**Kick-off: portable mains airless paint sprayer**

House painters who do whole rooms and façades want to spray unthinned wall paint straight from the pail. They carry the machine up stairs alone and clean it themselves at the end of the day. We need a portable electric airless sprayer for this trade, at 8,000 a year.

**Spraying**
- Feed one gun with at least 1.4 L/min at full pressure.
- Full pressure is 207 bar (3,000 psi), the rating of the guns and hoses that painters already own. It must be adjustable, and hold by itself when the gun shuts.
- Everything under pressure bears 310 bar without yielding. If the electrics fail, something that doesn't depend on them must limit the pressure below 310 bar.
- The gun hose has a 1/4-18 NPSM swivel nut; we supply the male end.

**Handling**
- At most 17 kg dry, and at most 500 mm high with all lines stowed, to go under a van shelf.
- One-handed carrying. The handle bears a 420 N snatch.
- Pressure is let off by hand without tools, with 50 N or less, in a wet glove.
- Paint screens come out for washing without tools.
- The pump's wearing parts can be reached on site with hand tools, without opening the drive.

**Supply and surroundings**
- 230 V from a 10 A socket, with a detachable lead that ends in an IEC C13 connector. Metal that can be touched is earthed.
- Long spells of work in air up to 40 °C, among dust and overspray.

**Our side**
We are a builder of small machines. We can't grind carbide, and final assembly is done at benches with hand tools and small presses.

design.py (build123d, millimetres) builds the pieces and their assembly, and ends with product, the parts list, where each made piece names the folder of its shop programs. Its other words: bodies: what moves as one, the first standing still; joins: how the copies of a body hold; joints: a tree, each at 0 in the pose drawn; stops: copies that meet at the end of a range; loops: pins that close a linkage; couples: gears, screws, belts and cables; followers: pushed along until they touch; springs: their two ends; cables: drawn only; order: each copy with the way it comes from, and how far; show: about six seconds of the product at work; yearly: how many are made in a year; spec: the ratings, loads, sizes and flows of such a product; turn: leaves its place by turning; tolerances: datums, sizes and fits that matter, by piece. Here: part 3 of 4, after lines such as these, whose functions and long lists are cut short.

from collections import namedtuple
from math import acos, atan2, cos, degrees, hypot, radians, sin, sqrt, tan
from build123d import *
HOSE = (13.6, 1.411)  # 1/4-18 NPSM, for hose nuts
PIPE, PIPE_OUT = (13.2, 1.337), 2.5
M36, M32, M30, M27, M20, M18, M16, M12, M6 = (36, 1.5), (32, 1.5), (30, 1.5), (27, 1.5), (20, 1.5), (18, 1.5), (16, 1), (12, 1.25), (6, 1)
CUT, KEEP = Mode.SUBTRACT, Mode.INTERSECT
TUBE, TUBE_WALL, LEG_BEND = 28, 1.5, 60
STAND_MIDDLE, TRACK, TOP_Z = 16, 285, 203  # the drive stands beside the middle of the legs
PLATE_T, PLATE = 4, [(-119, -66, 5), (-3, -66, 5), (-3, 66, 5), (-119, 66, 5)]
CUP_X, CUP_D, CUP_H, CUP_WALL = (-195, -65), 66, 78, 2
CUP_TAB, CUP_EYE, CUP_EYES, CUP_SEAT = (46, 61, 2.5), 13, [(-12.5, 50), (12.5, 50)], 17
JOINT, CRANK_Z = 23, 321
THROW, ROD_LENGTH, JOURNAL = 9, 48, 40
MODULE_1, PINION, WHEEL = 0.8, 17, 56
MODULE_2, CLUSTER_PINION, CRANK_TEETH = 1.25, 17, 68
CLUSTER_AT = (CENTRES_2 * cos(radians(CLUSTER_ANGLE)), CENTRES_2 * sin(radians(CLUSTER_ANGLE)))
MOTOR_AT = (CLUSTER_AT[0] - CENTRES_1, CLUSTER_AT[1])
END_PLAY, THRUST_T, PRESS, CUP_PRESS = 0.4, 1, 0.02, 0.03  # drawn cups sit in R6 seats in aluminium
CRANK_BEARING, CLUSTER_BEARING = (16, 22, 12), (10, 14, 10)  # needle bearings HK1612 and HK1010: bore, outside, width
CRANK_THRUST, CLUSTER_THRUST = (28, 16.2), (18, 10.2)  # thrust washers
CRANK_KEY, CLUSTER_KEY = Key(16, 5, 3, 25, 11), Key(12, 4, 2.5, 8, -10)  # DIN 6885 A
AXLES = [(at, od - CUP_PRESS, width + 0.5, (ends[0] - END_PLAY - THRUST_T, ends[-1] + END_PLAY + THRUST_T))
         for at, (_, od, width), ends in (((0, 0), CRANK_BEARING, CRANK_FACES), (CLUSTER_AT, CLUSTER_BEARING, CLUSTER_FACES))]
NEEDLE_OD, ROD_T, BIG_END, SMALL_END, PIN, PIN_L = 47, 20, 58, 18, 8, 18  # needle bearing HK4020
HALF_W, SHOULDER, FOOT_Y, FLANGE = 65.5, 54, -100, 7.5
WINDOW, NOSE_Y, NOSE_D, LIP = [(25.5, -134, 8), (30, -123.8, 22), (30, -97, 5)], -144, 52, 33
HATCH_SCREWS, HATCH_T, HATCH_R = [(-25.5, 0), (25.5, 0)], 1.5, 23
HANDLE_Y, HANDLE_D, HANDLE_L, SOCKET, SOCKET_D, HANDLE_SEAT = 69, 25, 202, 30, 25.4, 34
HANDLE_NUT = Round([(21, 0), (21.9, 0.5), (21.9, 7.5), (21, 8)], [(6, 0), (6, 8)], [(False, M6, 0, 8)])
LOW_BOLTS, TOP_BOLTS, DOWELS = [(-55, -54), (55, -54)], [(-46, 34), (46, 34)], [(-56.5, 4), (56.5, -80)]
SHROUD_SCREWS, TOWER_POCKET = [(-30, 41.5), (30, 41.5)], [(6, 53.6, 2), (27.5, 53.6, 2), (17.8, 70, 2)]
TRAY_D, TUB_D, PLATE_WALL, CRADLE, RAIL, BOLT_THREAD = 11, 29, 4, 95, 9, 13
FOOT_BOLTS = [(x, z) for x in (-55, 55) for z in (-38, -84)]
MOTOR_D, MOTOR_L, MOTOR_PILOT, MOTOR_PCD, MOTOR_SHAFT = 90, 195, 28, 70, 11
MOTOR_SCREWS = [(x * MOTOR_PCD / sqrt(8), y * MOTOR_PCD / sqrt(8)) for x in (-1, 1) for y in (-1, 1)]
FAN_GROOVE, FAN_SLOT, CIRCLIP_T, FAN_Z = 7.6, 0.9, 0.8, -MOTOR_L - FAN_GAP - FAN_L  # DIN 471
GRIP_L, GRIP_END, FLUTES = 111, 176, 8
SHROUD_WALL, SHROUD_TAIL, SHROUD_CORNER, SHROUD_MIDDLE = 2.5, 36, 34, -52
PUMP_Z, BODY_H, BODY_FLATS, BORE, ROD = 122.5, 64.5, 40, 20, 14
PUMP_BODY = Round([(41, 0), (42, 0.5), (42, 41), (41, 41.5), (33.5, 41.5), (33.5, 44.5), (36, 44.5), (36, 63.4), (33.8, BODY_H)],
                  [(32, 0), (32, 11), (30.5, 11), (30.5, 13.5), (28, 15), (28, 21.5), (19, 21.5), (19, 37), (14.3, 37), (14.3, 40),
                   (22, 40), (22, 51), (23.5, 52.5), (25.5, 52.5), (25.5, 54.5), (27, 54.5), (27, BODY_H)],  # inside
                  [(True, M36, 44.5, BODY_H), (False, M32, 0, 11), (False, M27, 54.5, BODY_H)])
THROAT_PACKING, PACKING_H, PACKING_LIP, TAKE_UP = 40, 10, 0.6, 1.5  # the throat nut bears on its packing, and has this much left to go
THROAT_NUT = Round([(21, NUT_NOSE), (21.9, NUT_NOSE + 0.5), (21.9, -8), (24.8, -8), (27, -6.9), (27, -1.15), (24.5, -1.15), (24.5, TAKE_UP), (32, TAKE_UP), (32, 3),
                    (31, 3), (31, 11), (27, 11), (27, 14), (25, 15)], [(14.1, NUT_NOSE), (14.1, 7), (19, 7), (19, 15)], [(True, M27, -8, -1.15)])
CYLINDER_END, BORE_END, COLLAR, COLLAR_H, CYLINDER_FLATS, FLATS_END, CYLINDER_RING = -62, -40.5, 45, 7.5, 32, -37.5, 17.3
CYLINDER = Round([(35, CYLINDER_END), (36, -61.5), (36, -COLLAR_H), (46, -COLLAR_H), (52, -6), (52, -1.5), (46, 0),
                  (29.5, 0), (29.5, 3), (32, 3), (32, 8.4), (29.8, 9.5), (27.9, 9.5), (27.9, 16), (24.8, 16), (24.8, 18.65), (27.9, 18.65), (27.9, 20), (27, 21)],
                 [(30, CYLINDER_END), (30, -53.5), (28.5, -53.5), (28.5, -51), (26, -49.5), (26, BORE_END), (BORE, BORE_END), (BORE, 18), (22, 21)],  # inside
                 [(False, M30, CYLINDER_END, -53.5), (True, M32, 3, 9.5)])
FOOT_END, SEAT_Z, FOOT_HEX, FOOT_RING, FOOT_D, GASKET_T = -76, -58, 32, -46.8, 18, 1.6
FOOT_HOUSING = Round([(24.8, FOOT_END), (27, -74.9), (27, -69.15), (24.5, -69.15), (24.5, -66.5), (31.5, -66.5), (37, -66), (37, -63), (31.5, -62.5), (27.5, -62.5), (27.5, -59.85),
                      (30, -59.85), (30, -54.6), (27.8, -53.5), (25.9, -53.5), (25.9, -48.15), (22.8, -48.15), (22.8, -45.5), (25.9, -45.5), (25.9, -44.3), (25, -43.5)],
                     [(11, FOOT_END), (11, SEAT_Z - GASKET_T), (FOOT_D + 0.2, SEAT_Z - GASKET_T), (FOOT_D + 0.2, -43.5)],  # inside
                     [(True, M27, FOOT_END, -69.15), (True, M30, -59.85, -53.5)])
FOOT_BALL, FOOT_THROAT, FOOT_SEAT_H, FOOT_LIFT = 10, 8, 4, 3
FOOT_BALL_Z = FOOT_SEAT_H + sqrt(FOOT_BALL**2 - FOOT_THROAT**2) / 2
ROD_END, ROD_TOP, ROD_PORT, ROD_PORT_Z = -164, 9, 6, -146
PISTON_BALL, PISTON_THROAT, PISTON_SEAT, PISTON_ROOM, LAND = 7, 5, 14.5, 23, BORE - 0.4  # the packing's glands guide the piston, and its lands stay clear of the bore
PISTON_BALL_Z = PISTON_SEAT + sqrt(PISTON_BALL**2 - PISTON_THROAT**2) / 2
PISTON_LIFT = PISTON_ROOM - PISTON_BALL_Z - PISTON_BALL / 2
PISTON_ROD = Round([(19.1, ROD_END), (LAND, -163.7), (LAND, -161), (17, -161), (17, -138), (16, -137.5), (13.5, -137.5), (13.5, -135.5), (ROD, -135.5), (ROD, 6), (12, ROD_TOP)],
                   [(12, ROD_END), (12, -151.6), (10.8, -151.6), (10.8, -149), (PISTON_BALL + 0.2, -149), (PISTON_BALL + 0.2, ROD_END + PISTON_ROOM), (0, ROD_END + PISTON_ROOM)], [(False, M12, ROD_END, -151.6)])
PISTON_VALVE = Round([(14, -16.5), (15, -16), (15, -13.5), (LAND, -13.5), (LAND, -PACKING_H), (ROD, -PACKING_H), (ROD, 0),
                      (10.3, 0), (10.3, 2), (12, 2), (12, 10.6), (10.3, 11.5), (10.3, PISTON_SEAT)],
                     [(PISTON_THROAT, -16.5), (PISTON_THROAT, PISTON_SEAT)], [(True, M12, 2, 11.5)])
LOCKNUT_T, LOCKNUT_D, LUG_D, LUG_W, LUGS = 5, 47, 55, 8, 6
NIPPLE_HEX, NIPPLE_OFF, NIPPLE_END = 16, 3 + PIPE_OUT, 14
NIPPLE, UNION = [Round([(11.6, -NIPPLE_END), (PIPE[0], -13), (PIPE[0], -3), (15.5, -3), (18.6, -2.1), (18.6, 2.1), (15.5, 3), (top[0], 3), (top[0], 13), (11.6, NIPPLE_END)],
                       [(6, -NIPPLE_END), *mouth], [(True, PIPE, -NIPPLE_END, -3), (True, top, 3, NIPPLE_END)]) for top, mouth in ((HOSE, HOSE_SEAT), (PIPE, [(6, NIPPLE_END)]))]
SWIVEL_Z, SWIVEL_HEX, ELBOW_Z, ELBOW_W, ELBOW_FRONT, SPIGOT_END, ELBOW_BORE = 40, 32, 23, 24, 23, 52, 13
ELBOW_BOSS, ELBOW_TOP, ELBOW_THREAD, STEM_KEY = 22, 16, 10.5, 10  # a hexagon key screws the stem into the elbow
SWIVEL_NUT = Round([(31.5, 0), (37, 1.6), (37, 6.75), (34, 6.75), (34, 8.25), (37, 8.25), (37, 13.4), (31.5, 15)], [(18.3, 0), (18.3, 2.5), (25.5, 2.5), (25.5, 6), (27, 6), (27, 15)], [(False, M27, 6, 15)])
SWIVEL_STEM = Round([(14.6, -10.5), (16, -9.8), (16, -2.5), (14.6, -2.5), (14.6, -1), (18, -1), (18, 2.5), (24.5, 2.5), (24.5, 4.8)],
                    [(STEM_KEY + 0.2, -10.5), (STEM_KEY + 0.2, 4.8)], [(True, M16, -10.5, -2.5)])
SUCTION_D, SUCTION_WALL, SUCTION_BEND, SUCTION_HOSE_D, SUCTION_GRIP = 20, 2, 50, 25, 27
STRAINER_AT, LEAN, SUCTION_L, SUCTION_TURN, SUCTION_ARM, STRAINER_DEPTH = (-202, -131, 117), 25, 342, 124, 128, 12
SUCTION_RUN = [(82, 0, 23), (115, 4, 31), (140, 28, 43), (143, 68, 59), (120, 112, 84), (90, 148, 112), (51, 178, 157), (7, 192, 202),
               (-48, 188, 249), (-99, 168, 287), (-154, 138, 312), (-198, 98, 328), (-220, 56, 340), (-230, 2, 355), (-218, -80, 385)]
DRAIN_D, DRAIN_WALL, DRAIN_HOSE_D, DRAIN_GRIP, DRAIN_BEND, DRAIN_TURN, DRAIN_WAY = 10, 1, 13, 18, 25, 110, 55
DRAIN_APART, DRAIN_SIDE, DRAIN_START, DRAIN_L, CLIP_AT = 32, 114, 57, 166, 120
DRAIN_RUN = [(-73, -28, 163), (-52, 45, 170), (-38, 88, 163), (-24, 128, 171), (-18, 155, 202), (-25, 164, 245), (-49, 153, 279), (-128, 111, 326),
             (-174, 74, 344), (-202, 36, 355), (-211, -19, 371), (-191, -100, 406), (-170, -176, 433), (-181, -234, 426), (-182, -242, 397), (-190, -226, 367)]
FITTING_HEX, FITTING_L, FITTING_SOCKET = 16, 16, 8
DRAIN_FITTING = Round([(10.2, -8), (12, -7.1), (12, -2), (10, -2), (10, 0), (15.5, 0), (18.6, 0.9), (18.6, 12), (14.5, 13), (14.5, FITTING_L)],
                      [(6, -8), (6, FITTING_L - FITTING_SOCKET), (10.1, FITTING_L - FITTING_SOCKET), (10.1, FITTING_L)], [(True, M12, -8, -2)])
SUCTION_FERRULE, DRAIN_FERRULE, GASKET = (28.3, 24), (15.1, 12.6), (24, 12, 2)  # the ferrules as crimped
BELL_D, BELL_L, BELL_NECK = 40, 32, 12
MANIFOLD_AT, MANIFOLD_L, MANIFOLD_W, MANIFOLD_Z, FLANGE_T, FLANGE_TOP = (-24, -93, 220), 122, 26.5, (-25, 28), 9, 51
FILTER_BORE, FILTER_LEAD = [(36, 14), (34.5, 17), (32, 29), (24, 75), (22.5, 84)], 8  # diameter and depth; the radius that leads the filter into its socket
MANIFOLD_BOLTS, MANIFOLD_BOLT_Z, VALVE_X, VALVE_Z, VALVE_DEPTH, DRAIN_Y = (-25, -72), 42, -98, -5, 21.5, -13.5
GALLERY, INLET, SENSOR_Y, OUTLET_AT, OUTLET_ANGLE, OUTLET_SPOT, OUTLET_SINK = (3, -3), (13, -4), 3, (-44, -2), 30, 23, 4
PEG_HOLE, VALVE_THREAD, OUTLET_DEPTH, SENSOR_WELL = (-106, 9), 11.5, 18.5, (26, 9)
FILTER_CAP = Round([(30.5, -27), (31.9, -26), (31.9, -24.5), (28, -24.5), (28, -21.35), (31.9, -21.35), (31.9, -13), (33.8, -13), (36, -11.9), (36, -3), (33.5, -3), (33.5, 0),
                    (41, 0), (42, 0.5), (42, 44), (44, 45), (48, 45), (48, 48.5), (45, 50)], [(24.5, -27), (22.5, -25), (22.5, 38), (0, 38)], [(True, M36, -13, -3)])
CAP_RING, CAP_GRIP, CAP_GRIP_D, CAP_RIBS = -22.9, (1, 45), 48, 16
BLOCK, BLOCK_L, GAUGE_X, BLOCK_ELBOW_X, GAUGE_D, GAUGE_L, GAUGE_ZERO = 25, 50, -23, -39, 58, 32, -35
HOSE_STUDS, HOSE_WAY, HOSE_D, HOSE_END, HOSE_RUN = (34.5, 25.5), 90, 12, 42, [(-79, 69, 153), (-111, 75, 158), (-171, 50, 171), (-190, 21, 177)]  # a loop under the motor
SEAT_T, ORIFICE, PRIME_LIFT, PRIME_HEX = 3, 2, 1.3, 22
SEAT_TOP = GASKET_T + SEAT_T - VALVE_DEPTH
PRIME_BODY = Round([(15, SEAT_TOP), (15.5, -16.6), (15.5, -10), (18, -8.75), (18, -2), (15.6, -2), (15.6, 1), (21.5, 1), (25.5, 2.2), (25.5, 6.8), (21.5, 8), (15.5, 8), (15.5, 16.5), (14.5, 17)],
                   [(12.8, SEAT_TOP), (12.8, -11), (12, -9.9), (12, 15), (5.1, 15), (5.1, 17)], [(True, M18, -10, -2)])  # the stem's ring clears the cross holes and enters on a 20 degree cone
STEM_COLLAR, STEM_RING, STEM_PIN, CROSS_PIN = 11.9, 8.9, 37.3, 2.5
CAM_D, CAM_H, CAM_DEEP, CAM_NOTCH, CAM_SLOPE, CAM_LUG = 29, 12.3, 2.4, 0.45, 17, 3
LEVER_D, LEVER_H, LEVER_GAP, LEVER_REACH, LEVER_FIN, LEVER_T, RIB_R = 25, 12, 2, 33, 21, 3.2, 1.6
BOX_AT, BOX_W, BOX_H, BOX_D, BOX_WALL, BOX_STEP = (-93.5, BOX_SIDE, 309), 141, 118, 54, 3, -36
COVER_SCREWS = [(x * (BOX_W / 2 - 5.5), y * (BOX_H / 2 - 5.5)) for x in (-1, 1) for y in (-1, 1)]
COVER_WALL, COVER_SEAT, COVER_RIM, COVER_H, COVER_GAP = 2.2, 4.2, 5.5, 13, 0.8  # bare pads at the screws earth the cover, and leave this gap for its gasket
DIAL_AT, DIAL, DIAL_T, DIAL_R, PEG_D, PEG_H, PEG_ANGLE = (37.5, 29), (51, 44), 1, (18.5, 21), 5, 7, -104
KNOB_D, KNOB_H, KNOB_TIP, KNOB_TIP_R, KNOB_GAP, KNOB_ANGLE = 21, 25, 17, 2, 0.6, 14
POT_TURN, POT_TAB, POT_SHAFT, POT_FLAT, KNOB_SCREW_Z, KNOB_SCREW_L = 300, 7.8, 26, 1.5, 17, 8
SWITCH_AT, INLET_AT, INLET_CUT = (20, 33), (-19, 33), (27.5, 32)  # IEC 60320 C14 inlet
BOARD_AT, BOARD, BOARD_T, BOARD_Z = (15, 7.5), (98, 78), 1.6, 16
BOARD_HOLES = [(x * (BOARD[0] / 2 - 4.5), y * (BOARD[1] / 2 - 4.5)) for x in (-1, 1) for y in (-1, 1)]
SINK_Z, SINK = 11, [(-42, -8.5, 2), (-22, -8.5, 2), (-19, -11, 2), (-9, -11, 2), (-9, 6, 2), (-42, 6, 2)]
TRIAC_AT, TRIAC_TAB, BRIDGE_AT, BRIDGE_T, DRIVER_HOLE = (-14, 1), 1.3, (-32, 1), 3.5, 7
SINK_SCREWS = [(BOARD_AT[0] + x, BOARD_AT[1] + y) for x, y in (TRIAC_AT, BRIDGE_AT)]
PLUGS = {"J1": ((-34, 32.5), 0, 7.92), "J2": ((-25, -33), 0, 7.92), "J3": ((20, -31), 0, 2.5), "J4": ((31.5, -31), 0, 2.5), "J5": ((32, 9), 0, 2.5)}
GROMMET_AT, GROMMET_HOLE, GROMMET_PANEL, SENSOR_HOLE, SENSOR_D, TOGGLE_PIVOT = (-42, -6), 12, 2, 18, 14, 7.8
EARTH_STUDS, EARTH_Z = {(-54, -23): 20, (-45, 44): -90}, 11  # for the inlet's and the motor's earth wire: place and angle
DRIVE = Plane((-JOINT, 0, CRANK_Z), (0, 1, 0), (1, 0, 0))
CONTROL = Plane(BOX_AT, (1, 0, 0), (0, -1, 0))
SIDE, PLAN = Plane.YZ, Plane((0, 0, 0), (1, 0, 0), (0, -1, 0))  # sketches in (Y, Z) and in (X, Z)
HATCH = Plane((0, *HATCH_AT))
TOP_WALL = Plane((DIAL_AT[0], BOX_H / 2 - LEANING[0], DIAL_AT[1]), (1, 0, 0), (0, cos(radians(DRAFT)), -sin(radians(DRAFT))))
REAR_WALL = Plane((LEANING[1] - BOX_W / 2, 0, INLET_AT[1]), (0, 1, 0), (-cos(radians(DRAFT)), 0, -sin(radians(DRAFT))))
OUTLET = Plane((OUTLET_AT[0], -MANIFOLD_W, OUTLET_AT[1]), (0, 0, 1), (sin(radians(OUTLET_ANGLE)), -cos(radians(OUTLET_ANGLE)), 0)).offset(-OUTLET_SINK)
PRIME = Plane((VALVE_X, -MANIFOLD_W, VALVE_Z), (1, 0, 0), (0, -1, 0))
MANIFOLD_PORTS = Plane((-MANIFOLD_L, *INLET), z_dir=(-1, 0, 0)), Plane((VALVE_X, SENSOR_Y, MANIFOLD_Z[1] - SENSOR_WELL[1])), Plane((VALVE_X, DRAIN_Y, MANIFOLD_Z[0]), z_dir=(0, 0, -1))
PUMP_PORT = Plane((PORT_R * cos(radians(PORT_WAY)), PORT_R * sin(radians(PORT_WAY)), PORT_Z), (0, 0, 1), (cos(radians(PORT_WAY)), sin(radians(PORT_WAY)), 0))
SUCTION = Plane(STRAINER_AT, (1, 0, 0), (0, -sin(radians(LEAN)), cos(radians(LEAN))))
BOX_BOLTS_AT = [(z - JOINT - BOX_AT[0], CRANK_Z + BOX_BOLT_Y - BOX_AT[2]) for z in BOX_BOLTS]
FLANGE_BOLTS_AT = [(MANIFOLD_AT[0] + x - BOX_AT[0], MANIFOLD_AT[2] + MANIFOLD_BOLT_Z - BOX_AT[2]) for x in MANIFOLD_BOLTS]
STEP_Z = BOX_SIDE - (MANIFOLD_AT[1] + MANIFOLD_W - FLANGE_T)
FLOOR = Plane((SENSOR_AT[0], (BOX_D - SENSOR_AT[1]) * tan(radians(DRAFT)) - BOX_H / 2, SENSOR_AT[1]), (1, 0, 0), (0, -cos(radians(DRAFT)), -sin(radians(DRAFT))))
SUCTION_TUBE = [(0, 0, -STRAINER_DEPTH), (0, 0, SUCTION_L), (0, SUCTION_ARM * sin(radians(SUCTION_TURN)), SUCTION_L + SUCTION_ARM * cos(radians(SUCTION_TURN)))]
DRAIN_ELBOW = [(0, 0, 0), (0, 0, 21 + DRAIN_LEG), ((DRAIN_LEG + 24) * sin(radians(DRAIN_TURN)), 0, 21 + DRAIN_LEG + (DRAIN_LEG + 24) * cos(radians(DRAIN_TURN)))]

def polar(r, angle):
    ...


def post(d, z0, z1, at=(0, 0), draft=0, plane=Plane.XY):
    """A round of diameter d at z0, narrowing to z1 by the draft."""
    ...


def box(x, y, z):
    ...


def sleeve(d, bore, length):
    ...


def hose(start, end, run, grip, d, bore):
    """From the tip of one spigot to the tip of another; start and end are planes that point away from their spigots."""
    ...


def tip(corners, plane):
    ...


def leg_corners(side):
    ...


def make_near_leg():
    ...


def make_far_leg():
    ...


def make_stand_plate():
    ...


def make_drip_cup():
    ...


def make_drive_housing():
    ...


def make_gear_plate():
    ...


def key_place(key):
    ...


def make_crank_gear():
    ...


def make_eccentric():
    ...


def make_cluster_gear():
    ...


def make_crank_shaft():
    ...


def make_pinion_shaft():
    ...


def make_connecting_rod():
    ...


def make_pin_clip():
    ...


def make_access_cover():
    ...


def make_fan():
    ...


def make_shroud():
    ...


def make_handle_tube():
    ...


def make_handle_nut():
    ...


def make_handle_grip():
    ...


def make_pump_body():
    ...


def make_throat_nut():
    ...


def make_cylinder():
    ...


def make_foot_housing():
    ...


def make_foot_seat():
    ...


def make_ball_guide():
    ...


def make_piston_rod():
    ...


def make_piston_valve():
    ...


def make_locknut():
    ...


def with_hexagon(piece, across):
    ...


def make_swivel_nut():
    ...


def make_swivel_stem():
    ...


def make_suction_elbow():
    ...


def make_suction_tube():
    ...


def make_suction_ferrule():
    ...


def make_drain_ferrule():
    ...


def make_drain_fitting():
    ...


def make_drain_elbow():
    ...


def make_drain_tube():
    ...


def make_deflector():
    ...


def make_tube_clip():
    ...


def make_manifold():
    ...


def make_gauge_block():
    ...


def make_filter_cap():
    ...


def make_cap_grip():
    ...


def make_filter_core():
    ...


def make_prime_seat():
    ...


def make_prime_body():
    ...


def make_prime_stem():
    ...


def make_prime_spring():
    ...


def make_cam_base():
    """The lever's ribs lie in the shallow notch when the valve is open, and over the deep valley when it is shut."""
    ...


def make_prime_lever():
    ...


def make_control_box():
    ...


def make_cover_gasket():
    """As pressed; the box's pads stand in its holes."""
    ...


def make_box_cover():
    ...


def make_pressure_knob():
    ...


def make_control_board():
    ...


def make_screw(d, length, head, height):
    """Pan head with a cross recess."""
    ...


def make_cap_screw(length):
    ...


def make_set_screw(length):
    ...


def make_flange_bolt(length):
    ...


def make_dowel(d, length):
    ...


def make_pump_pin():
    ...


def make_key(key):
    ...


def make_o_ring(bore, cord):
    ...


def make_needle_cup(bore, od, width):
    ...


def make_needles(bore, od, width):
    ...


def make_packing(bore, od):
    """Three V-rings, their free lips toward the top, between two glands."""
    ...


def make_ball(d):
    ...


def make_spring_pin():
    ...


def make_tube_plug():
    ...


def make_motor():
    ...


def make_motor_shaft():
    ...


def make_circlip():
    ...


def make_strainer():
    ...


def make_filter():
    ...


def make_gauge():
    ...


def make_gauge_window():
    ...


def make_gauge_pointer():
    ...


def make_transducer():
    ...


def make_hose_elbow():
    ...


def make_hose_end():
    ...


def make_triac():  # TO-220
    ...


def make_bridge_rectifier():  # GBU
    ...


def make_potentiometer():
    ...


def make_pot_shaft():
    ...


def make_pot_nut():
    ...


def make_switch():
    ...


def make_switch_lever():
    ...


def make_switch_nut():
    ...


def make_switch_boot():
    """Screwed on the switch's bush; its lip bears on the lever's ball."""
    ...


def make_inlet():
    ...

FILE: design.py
def make_grommet(hole, panel):
    with BuildPart() as grommet:
        add([post(hole + 3, -2, 0), post(hole + 3, panel, panel + 2)])
        fillet(grommet.edges().filter_by(GeomType.CIRCLE), 0.8)
        add(post(hole, 0, panel))
        add(post(hole - 4, -2, panel + 2), mode=CUT)
    return grommet.part


def make_ring_terminal():
    with BuildPart() as terminal:
        add([post(8, 0, 0.75), box((0, 7), (-1.4, 1.4), (0, 0.75)), post(3.3, 6.2, 15, (0, 1.65), plane=SIDE)])
        add(post(4.3, 0, 1), mode=CUT)
    return terminal.part


def make_suction_hose():
    return hose(*SUCTION_ENDS, SUCTION_RUN, SUCTION_GRIP, SUCTION_HOSE_D, SUCTION_D)

def make_drain_hose():
    return hose(*DRAIN_ENDS, DRAIN_RUN, DRAIN_GRIP, DRAIN_HOSE_D, DRAIN_D)


def make_pressure_hose():
    return hose(*[end.offset(HOSE_END) for end in PRESSURE_ENDS], HOSE_RUN, HOSE_END - 20, HOSE_D, 6)


# ---- Places ----

FLIP = Rot(180, 0, 0)
PIN_Z = CRANK_Z - THROW - ROD_LENGTH
PISTON_Z, FOOT_Z = PIN_Z + ROD_END, PUMP_Z + SEAT_Z
STAND, PUMP, MANIFOLD = Pos(0, STAND_MIDDLE, 0), Pos(0, 0, PUMP_Z), Pos(MANIFOLD_AT)
CUPS = [STAND * Pos(x, -TRACK / 2, TUBE / 2) for x in CUP_X]
CASE, PANEL = DRIVE.location, CONTROL.location
MOTOR, BIG_EYE = CASE * Pos(*MOTOR_AT, -TUB_D), CASE * Pos(0, -THROW, JOINT)
FILTER, VALVE = MANIFOLD * SIDE.location, MANIFOLD * PRIME.location
STEM = VALVE * Pos(0, 0, SEAT_TOP + PRIME_LIFT)
GAUGE_BLOCK = MANIFOLD * Pos(-MANIFOLD_L - 2 * NIPPLE_OFF, *INLET)
GAUGE = GAUGE_BLOCK * Pos(GAUGE_X, -BLOCK / 2 - PIPE_OUT, 0) * PLAN.location
HOSE_ELBOW = GAUGE_BLOCK * Pos(BLOCK_ELBOW_X, 0, 10 - BLOCK / 2 - HOSE_STUDS[0]) * Rot(0, 0, HOSE_WAY)
PUMP_OUTLET = PUMP * PUMP_PORT.offset(NIPPLE_OFF).location
DRAIN_PORT = MANIFOLD * Pos(VALVE_X, DRAIN_Y, MANIFOLD_Z[0]) * Rot(0, 0, DRAIN_WAY) * FLIP
DRAIN_BEND_AT = DRAIN_PORT * Pos(0, 0, FITTING_L - FITTING_SOCKET)
CLIP = SUCTION.location * Rot(0, 0, DRAIN_SIDE)
DRAIN = CLIP * Pos(DRAIN_APART, 0, DRAIN_START)
SPOUT = DRAIN * Pos(0, 0, FITTING_SOCKET - FITTING_L)
DIAL_FACE, POT = PANEL * TOP_WALL.location * Pos(0, 0, DIAL_T), PANEL * TOP_WALL.location * Pos(0, 0, -BOX_WALL)
KNOB = DIAL_FACE * Pos(0, 0, KNOB_GAP) * Rot(0, 0, KNOB_ANGLE)
SWITCH, SOCKET_C14 = PANEL * REAR_WALL.location * Pos(SWITCH_AT[0], 0, -BOX_WALL), PANEL * REAR_WALL.location * Pos(INLET_AT[0], 0, 0)
CIRCUIT, EARTHS = PANEL * Pos(*BOARD_AT, BOARD_Z), [PANEL * Pos(*at, EARTH_Z) * Rot(0, 0, angle) for at, angle in EARTH_STUDS.items()]
TRIAC, BRIDGE = [PANEL * Pos(*at, SINK_Z) for at in SINK_SCREWS]
SENSOR = MANIFOLD * MANIFOLD_PORTS[1].offset(PIPE_OUT).location
CRANK_SEATS, CLUSTER_SEATS = [[CASE * Pos(*at, rear), CASE * Pos(*at, front) * FLIP] for at, _, _, (rear, front) in AXLES]

SUCTION_ENDS = [Plane((SPIGOT_END, 0, ELBOW_Z), z_dir=(1, 0, 0)), tip(SUCTION_TUBE, SUCTION)]
DRAIN_ENDS = [tip(DRAIN_ELBOW, Plane(DRAIN_BEND_AT)), Plane(DRAIN * Pos(0, 0, DRAIN_L))]
PRESSURE_ENDS = [Plane(PUMP_OUTLET * Pos(0, 0, NIPPLE_END - 9)), Plane(HOSE_ELBOW * Pos(HOSE_STUDS[1] - 9, 0, 0) * SIDE.location)]

if __name__ == "__main__":
    long_bolt, short_bolt, nipple, fitting = make_flange_bolt(20), make_flange_bolt(12), with_hexagon(NIPPLE, NIPPLE_HEX), make_drain_fitting()
    long_screw, short_screw = make_screw(4, 10, 8, 3.1), make_screw(4, 6, 8, 3.1)
    assembly = Compound(children=[
        Pos(-JOINT, 0, TOP_Z + TUBE / 2) * make_stand_plate(),  # Stand plate-1
        STAND * make_near_leg(),  # Near leg-1
        STAND * make_far_leg(),  # Far leg-1
        *[STAND * Pos(leg_corners(side)[end]) * SIDE.location * make_tube_plug() for side in (-1, 1) for end in (0, -1)],  # Tube plug
        *[place * make_drip_cup() for place in CUPS],  # Drip cup
        *[place * Pos(0, 0, CUP_SEAT) * make_screw(4.2, 13, 8, 3.5) for place in CUPS],  # Cup screw
        CASE * make_gear_plate(),  # Gear plate-1
        CASE * make_drive_housing(),  # Drive housing-1
        *[CASE * Pos(x, FOOT_Y - PLATE_T, z) * PLAN.location * short_bolt for x, z in FOOT_BOLTS],  # Stand bolt
        *[CASE * Pos(*at, FLANGE) * long_bolt for at in LOW_BOLTS],  # Front bolt
        *[CASE * Pos(*at, -TRAY_D) * FLIP * make_cap_screw(20) for at in TOP_BOLTS],  # Rear bolt
        *[CASE * Pos(*at, -8) * make_dowel(5, 16) for at in DOWELS],  # Dowel
        *[place * Pos(0, 0, -CRANK_BEARING[2] / 2) * make_needle_cup(*CRANK_BEARING) for place in CRANK_SEATS],  # Crank bearing cup
        *[place * Pos(0, 0, -CRANK_BEARING[2] / 2) * make_needles(*CRANK_BEARING) for place in CRANK_SEATS],  # Crank needles
        *[place * sleeve(*CRANK_THRUST, THRUST_T) for place in CRANK_SEATS],  # Crank washer
        *[place * Pos(0, 0, -CLUSTER_BEARING[2] / 2) * make_needle_cup(*CLUSTER_BEARING) for place in CLUSTER_SEATS],  # Cluster bearing cup
        *[place * Pos(0, 0, -CLUSTER_BEARING[2] / 2) * make_needles(*CLUSTER_BEARING) for place in CLUSTER_SEATS],  # Cluster needles
        *[place * sleeve(*CLUSTER_THRUST, THRUST_T) for place in CLUSTER_SEATS],  # Cluster washer
        MOTOR * make_motor(),  # Motor-1
        MOTOR * make_motor_shaft(),  # Motor shaft-1
        *[MOTOR * Pos(*at, PLATE_WALL) * make_cap_screw(12) for at in MOTOR_SCREWS],  # Motor screw
        MOTOR * Pos(0, 0, FAN_Z) * make_fan(),  # Fan-1
        MOTOR * Pos(0, 0, FAN_Z - CIRCLIP_T) * Rot(0, 0, 90) * make_circlip(),  # Fan circlip-1
        CASE * Pos(CLUSTER_AT) * make_cluster_gear(),  # Cluster gear-1
        CASE * Pos(CLUSTER_AT) * make_pinion_shaft(),  # Pinion shaft-1
        CASE * Pos(CLUSTER_AT) * key_place(CLUSTER_KEY) * make_key(CLUSTER_KEY),  # Cluster key-1
        CASE * make_crank_gear(),  # Crank gear-1
        CASE * make_crank_shaft(),  # Crank shaft-1
        CASE * make_eccentric(),  # Eccentric-1
        CASE * key_place(CRANK_KEY) * make_key(CRANK_KEY),  # Crank key-1
        BIG_EYE * make_connecting_rod(),  # Connecting rod-1
        BIG_EYE * make_needle_cup(JOURNAL, NEEDLE_OD, ROD_T),  # Needle cup-1
        BIG_EYE * make_needles(JOURNAL, NEEDLE_OD, ROD_T),  # Needles-1
        BIG_EYE * Pos(0, -ROD_LENGTH, -PIN_L / 2) * make_pump_pin(),  # Pump pin-1
        Pos(0, 0, PIN_Z) * Rot(0, 0, 90) * make_pin_clip(),  # Pin clip-1
        CASE * HATCH.location * make_access_cover(),  # Access cover-1
        *[CASE * HATCH.location * Pos(*at, HATCH_T) * short_screw for at in HATCH_SCREWS],  # Access screw
        CASE * make_shroud(),  # Shroud-1
        *[CASE * Pos(*at, -TRAY_D - SHROUD_WALL) * FLIP * long_screw for at in SHROUD_SCREWS],  # Shroud screw with thread lock
        CASE * Pos(0, HANDLE_Y, SOCKET - HANDLE_L) * make_handle_tube(),  # Handle tube-1
        CASE * Pos(0, HANDLE_Y, SOCKET - 10) * make_handle_nut(),  # Handle nut-1
        CASE * Pos(0, HANDLE_Y, HANDLE_SEAT) * long_bolt,  # Handle bolt-1
        CASE * Pos(0, HANDLE_Y, GRIP_L - GRIP_END) * FLIP * make_handle_grip(),  # Handle grip-1
        PUMP * make_pump_body(),  # Pump body-1
        Pos(0, 0, CRANK_Z + NOSE_Y - LOCKNUT_T) * Rot(0, 0, 15) * make_locknut(),  # Locknut-1
        PUMP * Pos(0, 0, BODY_H) * make_throat_nut(),  # Throat nut-1
        PUMP * Pos(0, 0, THROAT_PACKING + PACKING_H) * FLIP * make_packing(ROD, 22),  # Throat packing-1
        PUMP * Rot(0, 0, 90) * make_cylinder(),  # Cylinder-1
        PUMP * Pos(0, 0, CYLINDER_RING) * make_o_ring(25, 2),  # Cylinder O-ring-1
        Pos(0, 0, PIN_Z) * Rot(0, 0, 90) * make_piston_rod(),  # Piston rod-1
        Pos(0, 0, PISTON_Z) * make_piston_valve(),  # Piston valve-1
        Pos(0, 0, PISTON_Z - PACKING_H) * make_packing(ROD, BORE),  # Piston packing-1
        Pos(0, 0, PISTON_Z + PISTON_BALL_Z) * make_ball(PISTON_BALL),  # Piston ball-1
        PUMP * Rot(0, 0, 30) * make_foot_housing(),  # Foot housing-1
        PUMP * Pos(0, 0, FOOT_RING) * make_o_ring(22.5, 2),  # Foot O-ring-1
        Pos(0, 0, FOOT_Z - GASKET_T) * sleeve(FOOT_D, 10.5, GASKET_T),  # Foot gasket-1
        Pos(0, 0, FOOT_Z) * make_foot_seat(),  # Foot seat-1
        Pos(0, 0, FOOT_Z + FOOT_BALL_Z) * make_ball(FOOT_BALL),  # Foot ball-1
        Pos(0, 0, FOOT_Z + FOOT_SEAT_H) * make_ball_guide(),  # Ball guide-1
        PUMP_OUTLET * nipple,  # Nipple-1
        GAUGE_BLOCK * Pos(NIPPLE_OFF, 0, 0) * SIDE.location * with_hexagon(UNION, NIPPLE_HEX),  # Union-1
        MANIFOLD * OUTLET.location * Pos(0, 0, NIPPLE_OFF) * nipple,  # Nipple-2
        HOSE_ELBOW * make_hose_elbow(),  # Hose elbow-1
        *[end.location * make_hose_end() for end in PRESSURE_ENDS],  # Hose end
        make_pressure_hose(),  # Pressure hose-1
        MANIFOLD * make_manifold(),  # Manifold-1
        GAUGE_BLOCK * make_gauge_block(),  # Gauge block-1
        GAUGE * make_gauge(),  # Gauge-1
        GAUGE * Rot(0, 0, GAUGE_ZERO) * make_gauge_pointer(),  # Gauge pointer-1
        GAUGE * make_gauge_window(),  # Gauge window-1
        SENSOR * make_transducer(),  # Transducer-1
        FILTER * Pos(0, 0, -FILTER_BORE[-1][1]) * make_filter(),  # Filter-1
        FILTER * Pos(0, 0, -FILTER_BORE[-1][1]) * make_filter_core(),  # Filter core-1
        FILTER * make_filter_cap(),  # Filter cap-1
        FILTER * make_cap_grip(),  # Cap grip-1
        FILTER * Pos(0, 0, CAP_RING) * make_o_ring(28, 2.5),  # Cap O-ring-1
        VALVE * Pos(0, 0, -VALVE_DEPTH) * sleeve(16, 8.4, GASKET_T),  # Seat gasket-1
        VALVE * Pos(0, 0, GASKET_T - VALVE_DEPTH) * make_prime_seat(),  # Prime seat-1
        VALVE * make_prime_body(),  # Prime body-1
        STEM * make_prime_stem(),  # Prime stem-1
        STEM * Pos(0, 0, STEM_RING) * make_o_ring(9, 1.5),  # Stem O-ring-1
        STEM * Pos(0, 0, STEM_COLLAR) * make_prime_spring(),  # Prime spring-1
        STEM * Pos(0, 0, STEM_PIN) * SIDE.location * make_spring_pin(),  # Cross pin-1
        VALVE * make_cam_base(),  # Cam base-1
        VALVE * Pos(0, 0, CAM_H + LEVER_GAP) * make_prime_lever(),  # Prime lever-1
        *[place * fitting for place in (DRAIN_PORT, SPOUT)],  # Drain fitting
        DRAIN_BEND_AT * make_drain_elbow(),  # Drain elbow-1
        DRAIN * make_drain_tube(),  # Drain tube-1
        SPOUT * FLIP * make_deflector(),  # Deflector-1
        make_drain_hose(),  # Drain hose-1
        *[end.offset(-DRAIN_GRIP).location * make_drain_ferrule() for end in DRAIN_ENDS],  # Drain ferrule
        CLIP * Pos(0, 0, CLIP_AT) * make_tube_clip(),  # Tube clip-1
        Pos(0, 0, SWIVEL_Z) * Rot(0, 0, 30) * make_swivel_nut(),  # Swivel nut-1
        Pos(0, 0, SWIVEL_Z) * make_swivel_stem(),  # Swivel stem-1
        PUMP * Pos(0, 0, FOOT_END - 1.7) * sleeve(*GASKET),  # Suction gasket-1
        Pos(0, 0, ELBOW_Z) * make_suction_elbow(),  # Suction elbow-1
        make_suction_hose(),  # Suction hose-1
        *[end.offset(-SUCTION_GRIP).location * make_suction_ferrule() for end in SUCTION_ENDS],  # Suction ferrule
        SUCTION.location * make_suction_tube(),  # Suction tube-1
        SUCTION.location * make_strainer(),  # Strainer-1
        PANEL * make_control_box(),  # Control box-1
        *[PANEL * Pos(*at, BOX_WALL) * short_bolt for at in BOX_BOLTS_AT],  # Box bolt
        *[PANEL * Pos(*at, STEP_Z + BOX_WALL) * short_bolt for at in FLANGE_BOLTS_AT],  # Manifold bolt
        PANEL * Pos(GROMMET_AT) * make_grommet(GROMMET_HOLE, GROMMET_PANEL),  # Grommet-1
        PANEL * FLOOR.offset(-BOX_WALL).location * make_grommet(SENSOR_HOLE, BOX_WALL),  # Transducer grommet-1
        *[place * make_ring_terminal() for place in EARTHS],  # Earth terminal
        *[place * Pos(0, 0, 0.75) * sleeve(8, 4.3, 0.5) for place in EARTHS],  # Earth washer
        *[place * Pos(0, 0, 1.25) * short_screw for place in EARTHS],  # Earth screw
        CIRCUIT * make_control_board(),  # Control board-1
        TRIAC * make_triac(),  # Triac-1
        BRIDGE * make_bridge_rectifier(),  # Bridge rectifier-1
        *[seat * make_screw(3, 8, 5.6, 2.4) for seat in (*[CIRCUIT * Pos(*at, BOARD_T) for at in BOARD_HOLES], TRIAC * Pos(0, 0, TRIAC_TAB), BRIDGE * Pos(0, 0, BRIDGE_T))],  # Board screw
        SOCKET_C14 * make_inlet(),  # Mains inlet-1
        SWITCH * make_switch(),  # Switch-1
        SWITCH * Pos(0, 0, TOGGLE_PIVOT) * Rot(0, -13, 0) * make_switch_lever(),  # Switch lever-1
        SWITCH * Pos(0, 0, BOX_WALL) * make_switch_nut(),  # Switch nut-1
        SWITCH * make_switch_boot(),  # Switch boot-1
        POT * make_potentiometer(),  # Potentiometer-1
        POT * Rot(0, 0, KNOB_ANGLE) * make_pot_shaft(),  # Pot shaft-1
        DIAL_FACE * make_pot_nut(),  # Pot nut-1
        KNOB * make_pressure_knob(),  # Pressure knob-1
        KNOB * Pos(0, POT_FLAT + KNOB_SCREW_L, KNOB_SCREW_Z) * Rot(-90, 0, 0) * make_set_screw(KNOB_SCREW_L),  # Knob screw-1
        PANEL * Pos(0, 0, BOX_D) * make_cover_gasket(),  # Cover gasket-1

        PANEL * Pos(0, 0, BOX_D + COVER_GAP) * make_box_cover(),  # Box cover-1
        *[PANEL * Pos(*at, BOX_D + COVER_GAP + COVER_SEAT) * long_screw for at in COVER_SCREWS],  # Cover screw
    ])


def threads(*rows):
    return [{"male": male, "d": d, "pitch": pitch, "from": list(a) if isinstance(a, tuple) else [0, 0, a], "to": list(b) if isinstance(b, tuple) else [0, 0, b]} for male, (d, pitch), a, b in rows]


def made(name, material, finish, *rows, **more):
    return {name: {"folder": name.lower().replace(" ", "_"), "material": material, "finish": finish, **({"threads": threads(*rows)} if rows else {}), **more}}

def bought(names, what, material=None, finish=None, *rows, **more):
    look = {"material": material, "finish": finish} if material else {}
    return {name: {"bought": what, **look, **({"threads": threads(*rows)} if rows else {}), **more} for name in names.split(", ")}


def copies(name, count):
    return [f"{name}-{k + 1}" for k in range(count)]


def one(names):
    return [name if name[0] == "@" or name[-1].isdigit() else f"{name}-1" for name in names.split(", ")]


def put(names, way=None, travel=40, **more):
    return {"put": one(names) if isinstance(names, str) else names, **({"from": list(way), "travel": travel} if way else {}), **more}


def group(name, *steps):
    return {"group": name, "steps": list(steps)}


def spot(place, *at):
    return [round(v, 3) for v in (place * Pos(*at)).position]


def axis(place, sign=1, way=(0, 0, 1)):
    return [round(sign * v, 4) for v in (place * Pos(way)).position - place.position]


def joint(name, kind, on, moves, at, way, **more):
    return {"name": name, "type": kind, "on": on, "moves": moves, "at": list(at), "axis": list(way), **more}


def via(place, at, way):
    return ["frame", spot(place, *at), axis(place, 1, way)]


def pin(plug, k, over):
    """Over a plug of the board, and down onto its pin k."""
    at, angle, pitch = PLUGS[plug]
    x, y = [a + b for a, b in zip(at, polar(k * pitch, angle))]
    return [via(CIRCUIT, (x, y, z), DOWN) for z in (over, BOARD_T + 2)]


def wire(d, colour, *through):
    return {"d": d, "finish": f"{colour} rubber", "through": list(through)}


def motor_lead(d, colour, k, *on):
    """Lead k of five, from the motor's brush end through the grommet."""
    x, y = [a + b for a, b in zip(GROMMET_AT, polar(2.3, 72 * k))]
    return wire(d, colour, via(MOTOR, (*polar(MOTOR_D / 2 - 3, 146 + 4 * k), 28 - MOTOR_L), (*polar(1, 150), 0)), via(PANEL, (x, y, -3), UP), via(PANEL, (x, y, BOX_WALL + 3), UP), *on)


FRONT, REAR, UP, DOWN, NEAR = (1, 0, 0), (-1, 0, 0), (0, 0, 1), (0, 0, -1), (0, -1, 0)
CAST, STEEL, STAINLESS, HARD, ALLOY, CASED = "aluminium A380", "mild steel S235", "stainless steel 303", "stainless steel 420", "aluminium 6061-T6", "case-hardening steel 16MnCr5"
BLUE, GREY, BLACK, ZINC = "#1f5fae paint", "light grey paint", "black plastic", "zinc steel"
KNOB_RANGE = [round(KNOB_ANGLE - PEG_ANGLE - 360 + (360 - POT_TURN) / 2), round(KNOB_ANGLE - PEG_ANGLE - (360 - POT_TURN) / 2)]
MOTOR_NAME = "permanent-magnet DC motor 230 V 700 W 4000 rpm, with thermal switch, suppression and pinion shaft m0.8 z17"  # wound for rectified mains
HOSE_NAME = "airless whip hose 1/4 in, conductive, 350 bar, least bend radius 50, with swivel ends 1/4 NPSM"
RATIO, BAR = WHEEL * CRANK_TEETH / PINION / CLUSTER_PINION, 207

product = {
    "name": "Airless paint sprayer",
    "yearly": 8000,
    "pieces": {
        **made("Stand plate", STEEL, GREY), **made("Near leg", STEEL, GREY), **made("Far leg", STEEL, GREY), **made("Drip cup", "PP", BLACK),
        **made("Gear plate", CAST, BLUE), **made("Drive housing", CAST, BLUE, (False, M36, (0, NOSE_Y, JOINT), (0, WINDOW[0][1], JOINT))),
        **made("Access cover", "steel DC01", ZINC), **made("Shroud", "PP V0", BLACK), **made("Fan", "PA6-GF30", BLACK),
        **made("Cluster gear", "sintered steel", "steel"), **made("Crank gear", "sintered steel", "steel"), **made("Connecting rod", "sintered steel", "steel"),
        **made("Eccentric", CASED, "steel"), **made("Pinion shaft", CASED, "steel"), **made("Crank shaft", CASED, "steel"),
        **made("Pin clip", "spring steel", "steel", flexible=True),
        **made("Handle tube", STEEL, GREY), **made("Handle nut", STEEL, GREY, *HANDLE_NUT.threads), **made("Handle grip", "TPE", "black rubber"),
        **made("Pump body", STAINLESS, "stainless steel", *PUMP_BODY.threads, (False, PIPE, tuple(PUMP_PORT.origin), tuple(PUMP_PORT.offset(-9).origin))),
        **made("Locknut", STEEL, ZINC, (False, M36, 0, LOCKNUT_T)), **made("Throat nut", "brass C360", "brass", *THROAT_NUT.threads),
        **made("Cylinder", STAINLESS, "stainless steel", *CYLINDER.threads), **made("Piston rod", HARD, "stainless steel", *PISTON_ROD.threads),
        **made("Piston valve", HARD, "stainless steel", *PISTON_VALVE.threads), **made("Foot seat", HARD, "stainless steel"), **made("Ball guide", STAINLESS, "stainless steel"),
        **made("Foot housing", STAINLESS, "stainless steel", *FOOT_HOUSING.threads),
        **made("Manifold", ALLOY, "aluminium", (False, M36, (0, 0, 0), (-FILTER_BORE[0][1], 0, 0)), (False, PIPE, (-MANIFOLD_L, *INLET), (11.5 - MANIFOLD_L, *INLET)),
               (False, PIPE, tuple(OUTLET.origin), tuple(OUTLET.offset(-11).origin)), (False, M18, tuple(PRIME.origin), tuple(PRIME.offset(-VALVE_THREAD).origin)),
               (False, M12, (VALVE_X, DRAIN_Y, MANIFOLD_Z[0]), (VALVE_X, DRAIN_Y, MANIFOLD_Z[0] + 9))),
        **made("Gauge block", ALLOY, "aluminium", (False, PIPE, (0, 0, 0), (-11.5, 0, 0))),
        **made("Filter cap", ALLOY, "aluminium", *FILTER_CAP.threads), **made("Cap grip", "PP", BLACK), **made("Filter core", "acetal (POM)", "white plastic"),
        **made("Prime seat", HARD, "stainless steel"), **made("Prime body", STAINLESS, "stainless steel", *PRIME_BODY.threads), **made("Prime stem", HARD, "stainless steel"),
        **made("Prime spring", "spring steel", "steel"), **made("Cam base", "acetal (POM)", BLACK), **made("Prime lever", "PA6-GF30", BLACK),
        **made("Drain fitting", STAINLESS, "stainless steel", *DRAIN_FITTING.threads), **made("Drain elbow", "stainless steel 304", "stainless steel"),
        **made("Drain tube", "stainless steel 304", "stainless steel"), **made("Drain ferrule", "aluminium 5052-H32", "aluminium", set=True),
        **made("Deflector", "PP", BLACK, (False, M12, 0, BELL_NECK)), **made("Tube clip", "acetal (POM)", BLACK, flexible=True),
        **made("Swivel nut", ALLOY, "aluminium", *SWIVEL_NUT.threads), **made("Swivel stem", ALLOY, "aluminium", *SWIVEL_STEM.threads),
        **made("Suction elbow", CAST, "aluminium", (False, M16, ELBOW_TOP, ELBOW_TOP - ELBOW_THREAD)),
        **made("Suction ferrule", "aluminium 5052-H32", "aluminium", set=True), **made("Suction tube", "aluminium 6061-T4", "aluminium", (True, M20, -STRAINER_DEPTH, 0)),
        **made("Control box", CAST, BLUE), **made("Box cover", CAST, BLUE), **made("Cover gasket", "rubber NBR", "black rubber"), **made("Pressure knob", "PA6-GF30", BLACK), **made("Control board", "FR4", "green"),
        # All machine screws and bolts but the earth screws go in with thread lock
        **bought("Cup screw", "TAPPING 4.2x13"), **bought("Access screw, Earth screw", "ISO7045 M4x6"), **bought("Shroud screw with thread lock, Cover screw", "ISO7045 M4x10"),
        **bought("Board screw", "ISO7045 M3x8"), **bought("Knob screw", "ISO4026 M3x8"), **bought("Motor screw", "ISO4762 M5x12"), **bought("Rear bolt", "ISO4762 M5x20"), **bought("Dowel", "ISO2338 5x16"),
        **bought("Stand bolt, Box bolt, Manifold bolt", "hex flange bolt M6 x 12, class 8.8, zinc plated, DIN 6921", "steel", ZINC, (True, M6, -2, -12)),
        **bought("Front bolt, Handle bolt", "hex flange bolt M6 x 20, class 8.8, zinc plated, DIN 6921", "steel", ZINC, (True, M6, -2, -20)),
        **bought("Tube plug", "ribbed rubber end plug for tube dia. 28 x 1.5", "rubber EPDM", "black rubber"),
        **bought("Crank bearing cup, Crank needles", "drawn cup needle bearing HK1612, 16 x 22 x 12", "bearing steel", "steel"),
        **bought("Cluster bearing cup, Cluster needles", "drawn cup needle bearing HK1010, 10 x 14 x 10", "bearing steel", "steel"),
        **bought("Crank washer", "thrust washer 16 x 28 x 1, bronze", "phosphor bronze", "bronze"), **bought("Cluster washer", "thrust washer 10 x 18 x 1, bronze", "phosphor bronze", "bronze"),
        **bought("Motor", MOTOR_NAME, "steel", "steel", *[(False, (5, 0.8), (*at, 0), (*at, -11)) for at in MOTOR_SCREWS], grams=5700),
        **bought("Motor shaft", MOTOR_NAME, "hardened steel", "steel"),
        **bought("Fan circlip", "shaft circlip DIN 471 8 x 0.8, groove 7.6 x 0.9", "spring steel", "blackened spring steel", flexible=True),
        **bought("Needle cup, Needles", "drawn cup needle bearing HK4020, 40 x 47 x 20", "bearing steel", "steel"),
        **bought("Crank key", "parallel key DIN6885 A 5 x 5 x 25, steel C45", "steel", "steel"), **bought("Cluster key", "parallel key DIN6885 A 4 x 4 x 8, steel C45", "steel", "steel"),
        **bought("Pump pin", "hardened dowel pin 8 m6 x 18 with pulling thread M5, steel, ISO 8735", "hardened steel", "steel"),
        **bought("Cross pin", "slotted spring pin ISO 8752 2.5 x 24", "spring steel", "steel", flexible=True),
        **bought("Throat packing", "V-packing set 14 x 22 x 10, rod seal of UHMWPE and leather rings with glands, 350 bar", "UHMWPE and leather", "white plastic", flexible=True),
        **bought("Piston packing", "V-packing set 14 x 20 x 10, piston seal of UHMWPE and leather rings with glands, 350 bar", "UHMWPE and leather", "white plastic", flexible=True),
        **bought("Foot ball", "ball 10, hardened stainless steel 440C", HARD, "stainless steel"), **bought("Piston ball", "ball 7, hardened stainless steel 440C", HARD, "stainless steel"),
        **bought("Cylinder O-ring", "O-ring 25 x 2, FKM 90", "rubber FKM", "black rubber"), **bought("Cap O-ring", "O-ring 28 x 2.5, FKM 90", "rubber FKM", "black rubber"),
        **bought("Stem O-ring", "O-ring 9 x 1.5, FKM 70", "rubber FKM", "black rubber"), **bought("Suction gasket", "flat hose washer 24 x 12 x 2, FKM", "rubber FKM", "black rubber"),
        **bought("Seat gasket", "nylon washer 8.4 x 16 x 1.6", "PA6", "white plastic"), **bought("Foot gasket", "nylon washer 10.5 x 18 x 1.6", "PA6", "white plastic"),
        **bought("Foot O-ring", "O-ring 22.5 x 2, FKM 90", "rubber FKM", "black rubber"),
        **bought("Nipple", "hexagon adapter R 1/4 x 1/4 NPSM, 350 bar", "stainless steel 316", "stainless steel", *NIPPLE.threads),
        **bought("Union", "hexagon nipple R 1/4 x R 1/4, 350 bar", "stainless steel 316", "stainless steel", *UNION.threads),
        **bought("Hose elbow", "elbow adapter R 1/4 x 1/4 NPSM, 350 bar", "stainless steel 316", "stainless steel",
                 (True, PIPE, HOSE_STUDS[0] - 11, HOSE_STUDS[0]), (True, HOSE, (HOSE_STUDS[1] - 11, 0, 0), (HOSE_STUDS[1], 0, 0))),
        **bought("Hose end", HOSE_NAME, "stainless steel 316", "stainless steel", (False, HOSE, 0, 9)),
        **bought("Pressure hose", HOSE_NAME, "rubber-covered nylon with braid", "black rubber", flexible=True),
        **bought("Suction hose", "reinforced PVC suction hose 20 x 25", "soft PVC", "black rubber", flexible=True),
        **bought("Drain hose", "reinforced PVC hose 10 x 13", "soft PVC", "black rubber", flexible=True),
        **bought("Gauge", "pressure gauge 0-400 bar, back entry R 1/4", "stainless steel 316", "stainless steel", (True, PIPE, -11, 0), grams=150),
        **bought("Gauge pointer", "pressure gauge 0-400 bar, back entry R 1/4", "aluminium", "black paint"),
        **bought("Gauge window", "pressure gauge 0-400 bar, back entry R 1/4", "glass", "clear"),
        **bought("Transducer", "pressure transducer 0-350 bar, 5 V, 0.5-4.5 V out, R 1/4", "stainless steel 316", "stainless steel", (True, PIPE, -11, 0)),
        **bought("Filter", "manifold filter 60 mesh, 22 x 121", "stainless steel 304", "stainless steel"),
        **bought("Strainer", "inlet strainer 12 mesh, M20 x 1.5", "stainless steel 304", "stainless steel", (False, M20, -STRAINER_DEPTH - 1, 0), grams=45),
        **bought("Grommet", "rubber grommet for a 12 mm hole, 12 x 8, 2 mm panel", "rubber", "black rubber", flexible=True),
        **bought("Transducer grommet", "rubber grommet for an 18 mm hole, 18 x 14, 3 mm panel", "rubber NBR", "black rubber", flexible=True),
        **bought("Switch boot", "half boot for toggle switch, M12 x 1", "silicone", "black rubber", (False, (12, 1), BOX_WALL + 2.5, 12), flexible=True),
        **bought("Earth terminal", "ring terminal M4 for 1 mm2 wire", "copper", "tin"), **bought("Earth washer", "toothed lock washer for M4, DIN 6798 A", "spring steel", ZINC),
        **bought("Triac", "snubberless triac T3050H-6I, 30 A 600 V, TO-220 with insulated tab", "epoxy", BLACK, grams=2),
        **bought("Bridge rectifier", "bridge rectifier GBU8K, 8 A 800 V, insulated case", "epoxy", BLACK, grams=4),
        **bought("Mains inlet", "IEC appliance inlet C14, 10 A, with fuse T8 A, snap-in, 3 mm panel", "PA6", BLACK),
        **bought("Switch", "two-pole toggle switch 15 A 250 V, bush M12", "PA6", BLACK, (True, (12, 1), 0, 12)),
        **bought("Switch lever", "two-pole toggle switch 15 A 250 V, bush M12", "brass", "chrome"),
        **bought("Switch nut", "two-pole toggle switch 15 A 250 V, bush M12", "brass", "chrome", (False, (12, 1), 0, 2.5)),
        **bought("Potentiometer", "rotary potentiometer 16 mm, 10k linear, D shaft 26, M7", "steel", ZINC, (True, (7, 0.75), 1, 7)),
        **bought("Pot shaft", "rotary potentiometer 16 mm, 10k linear, D shaft 26, M7", "aluminium", "aluminium"),
        **bought("Pot nut", "rotary potentiometer 16 mm, 10k linear, D shaft 26, M7", "steel", ZINC, (False, (7, 0.75), 0, 2.5)),
    },
    "bodies": {
        "frame": one("Stand plate"), "armature": one("Motor shaft, Fan, Fan circlip"), "cluster": one("Cluster gear, Pinion shaft, Cluster key"),
        "crank": one("Crank gear, Eccentric, Crank shaft, Crank key"),
        # The needles roll in their cup, and the greased pump pin floats in rod and piston: both go with the rod
        "rod": one("Connecting rod, Needle cup, Needles, Pump pin, Pin clip"), "piston": one("Piston rod, Piston valve, Piston packing"),
        "foot ball": one("Foot ball"), "piston ball": one("Piston ball"), "lever": one("Prime lever, Prime stem, Cross pin, Stem O-ring"),
        "knob": one("Pressure knob, Knob screw, Pot shaft"), "toggle": one("Switch lever"), "pointer": one("Gauge pointer"), "cap": one("Filter cap, Cap grip, Cap O-ring"),
    },
    "joins": [  # threads in the paint's way take sealant, but for cylinder, foot housing, throat nut, filter cap, strainer and swivel nuts; the piston valve takes thread lock, and silicone closes the hole round the potentiometer's tab
        *[[*one(pair), "weld"] for pair in ("Near leg, Stand plate", "Far leg, Stand plate", "Handle nut, Handle tube")],
        *[[*one(pair), "solder"] for pair in ("Drain elbow, Drain fitting-1", "Drain tube, Drain fitting-2")],  # silver solder
        *[[*one(pair), "solder"] for pair in ("Triac, Control board", "Bridge rectifier, Control board")],
        # Dowels (m6) and the spring pin have their nominal size, without the oversize that holds them
        *[[*one(pair), "press"] for pair in (
            "Tube plug-1, Near leg", "Tube plug-2, Near leg", "Tube plug-3, Far leg", "Tube plug-4, Far leg", "Dowel-1, Gear plate", "Dowel-2, Gear plate",
            "Crank bearing cup-1, Gear plate", "Crank bearing cup-2, Drive housing", "Cluster bearing cup-1, Gear plate", "Cluster bearing cup-2, Drive housing", "Fan, Motor shaft",
            "Pinion shaft, Cluster gear", "Crank shaft, Crank gear", "Crank shaft, Eccentric",
            "Needle cup, Connecting rod", "Handle grip, Handle tube", "Cross pin, Prime stem")],
        *[[*one(pair), "crimp"] for pair in (
            "Suction ferrule-1, Suction hose", "Suction ferrule-2, Suction hose", "Suction hose, Suction elbow", "Suction hose, Suction tube",
            "Drain ferrule-1, Drain hose", "Drain ferrule-2, Drain hose", "Drain hose, Drain elbow", "Drain hose, Drain tube")],
        [*one("Cap grip, Filter cap"), "overmould"],
        *[[*one(pair), "snap"] for pair in ("Tube clip, Suction tube", "Tube clip, Drain tube", "Mains inlet, Control box", "Grommet, Control box", "Transducer grommet, Control box",
                                               "Pin clip, Connecting rod", "Fan circlip, Motor shaft")],
    ],

    "joints": [
        joint("motor", "hinge", "frame", "armature", spot(MOTOR), FRONT),
        joint("cluster", "hinge", "frame", "cluster", spot(CASE, *CLUSTER_AT), FRONT),
        joint("crank", "hinge", "frame", "crank", spot(CASE), FRONT),
        joint("big end", "hinge", "crank", "rod", spot(BIG_EYE), FRONT),
        joint("piston", "slide", "frame", "piston", (0, 0, PIN_Z), UP, range=[0, 2 * THROW]),
        joint("foot valve", "slide", "frame", "foot ball", (0, 0, FOOT_Z + FOOT_BALL_Z), UP, range=[0, FOOT_LIFT], holds_by="load"),
        joint("piston valve", "slide", "piston", "piston ball", (0, 0, PISTON_Z + PISTON_BALL_Z), UP, range=[0, round(PISTON_LIFT, 2)], holds_by="load"),
        joint("prime", "turn-slide", "frame", "lever", spot(STEM), NEAR, range={"slide": [-PRIME_LIFT, CAM_NOTCH + 0.1], "turn": [-90, 0]}, holds_by=one("Prime lever, Cam base")),
        joint("pressure", "hinge", "frame", "knob", spot(POT), axis(POT, -1), range=KNOB_RANGE, holds_by=one("Pot shaft, Potentiometer")),
        joint("switch", "hinge", "frame", "toggle", spot(SWITCH, 0, 0, TOGGLE_PIVOT), axis(SWITCH, 1, (0, 1, 0)), range=[0, 26], holds_by=one("Switch lever, Switch")),
        joint("gauge", "hinge", "frame", "pointer", spot(GAUGE), axis(GAUGE, -1), range=[0, 270], holds_by="load"),
        joint("filter cap", "screw", "frame", "cap", spot(FILTER), FRONT, pitch=M36[1], range=[0, 3240], comes_out=True),
    ],
    "stops": [
        {"joint": "foot valve", "at": 0, "between": one("Foot ball, Foot seat")}, {"joint": "foot valve", "at": FOOT_LIFT, "between": one("Foot ball, Ball guide")},
        {"joint": "piston valve", "at": 0, "between": one("Piston ball, Piston valve")}, {"joint": "piston valve", "at": round(PISTON_LIFT, 2), "between": one("Piston ball, Piston rod")},
        *[{"joint": "prime.turn", "at": at, "between": one("Prime lever, Cam base")} for at in (-90, 0)],
        *[{"joint": "pressure", "at": at, "between": one("Pressure knob, Control box")} for at in KNOB_RANGE],
    ],
    "loops": [{"between": ["rod", "piston"], "at": [0, 0, PIN_Z], "axis": list(FRONT)}],
    "couples": [{"follows": "cluster", "drive": "motor", "ratio": -PINION / WHEEL, "between": one("Cluster gear, Motor shaft")},
                {"follows": "crank", "drive": "cluster", "ratio": -CLUSTER_PINION / CRANK_TEETH, "between": one("Crank gear, Pinion shaft")}],
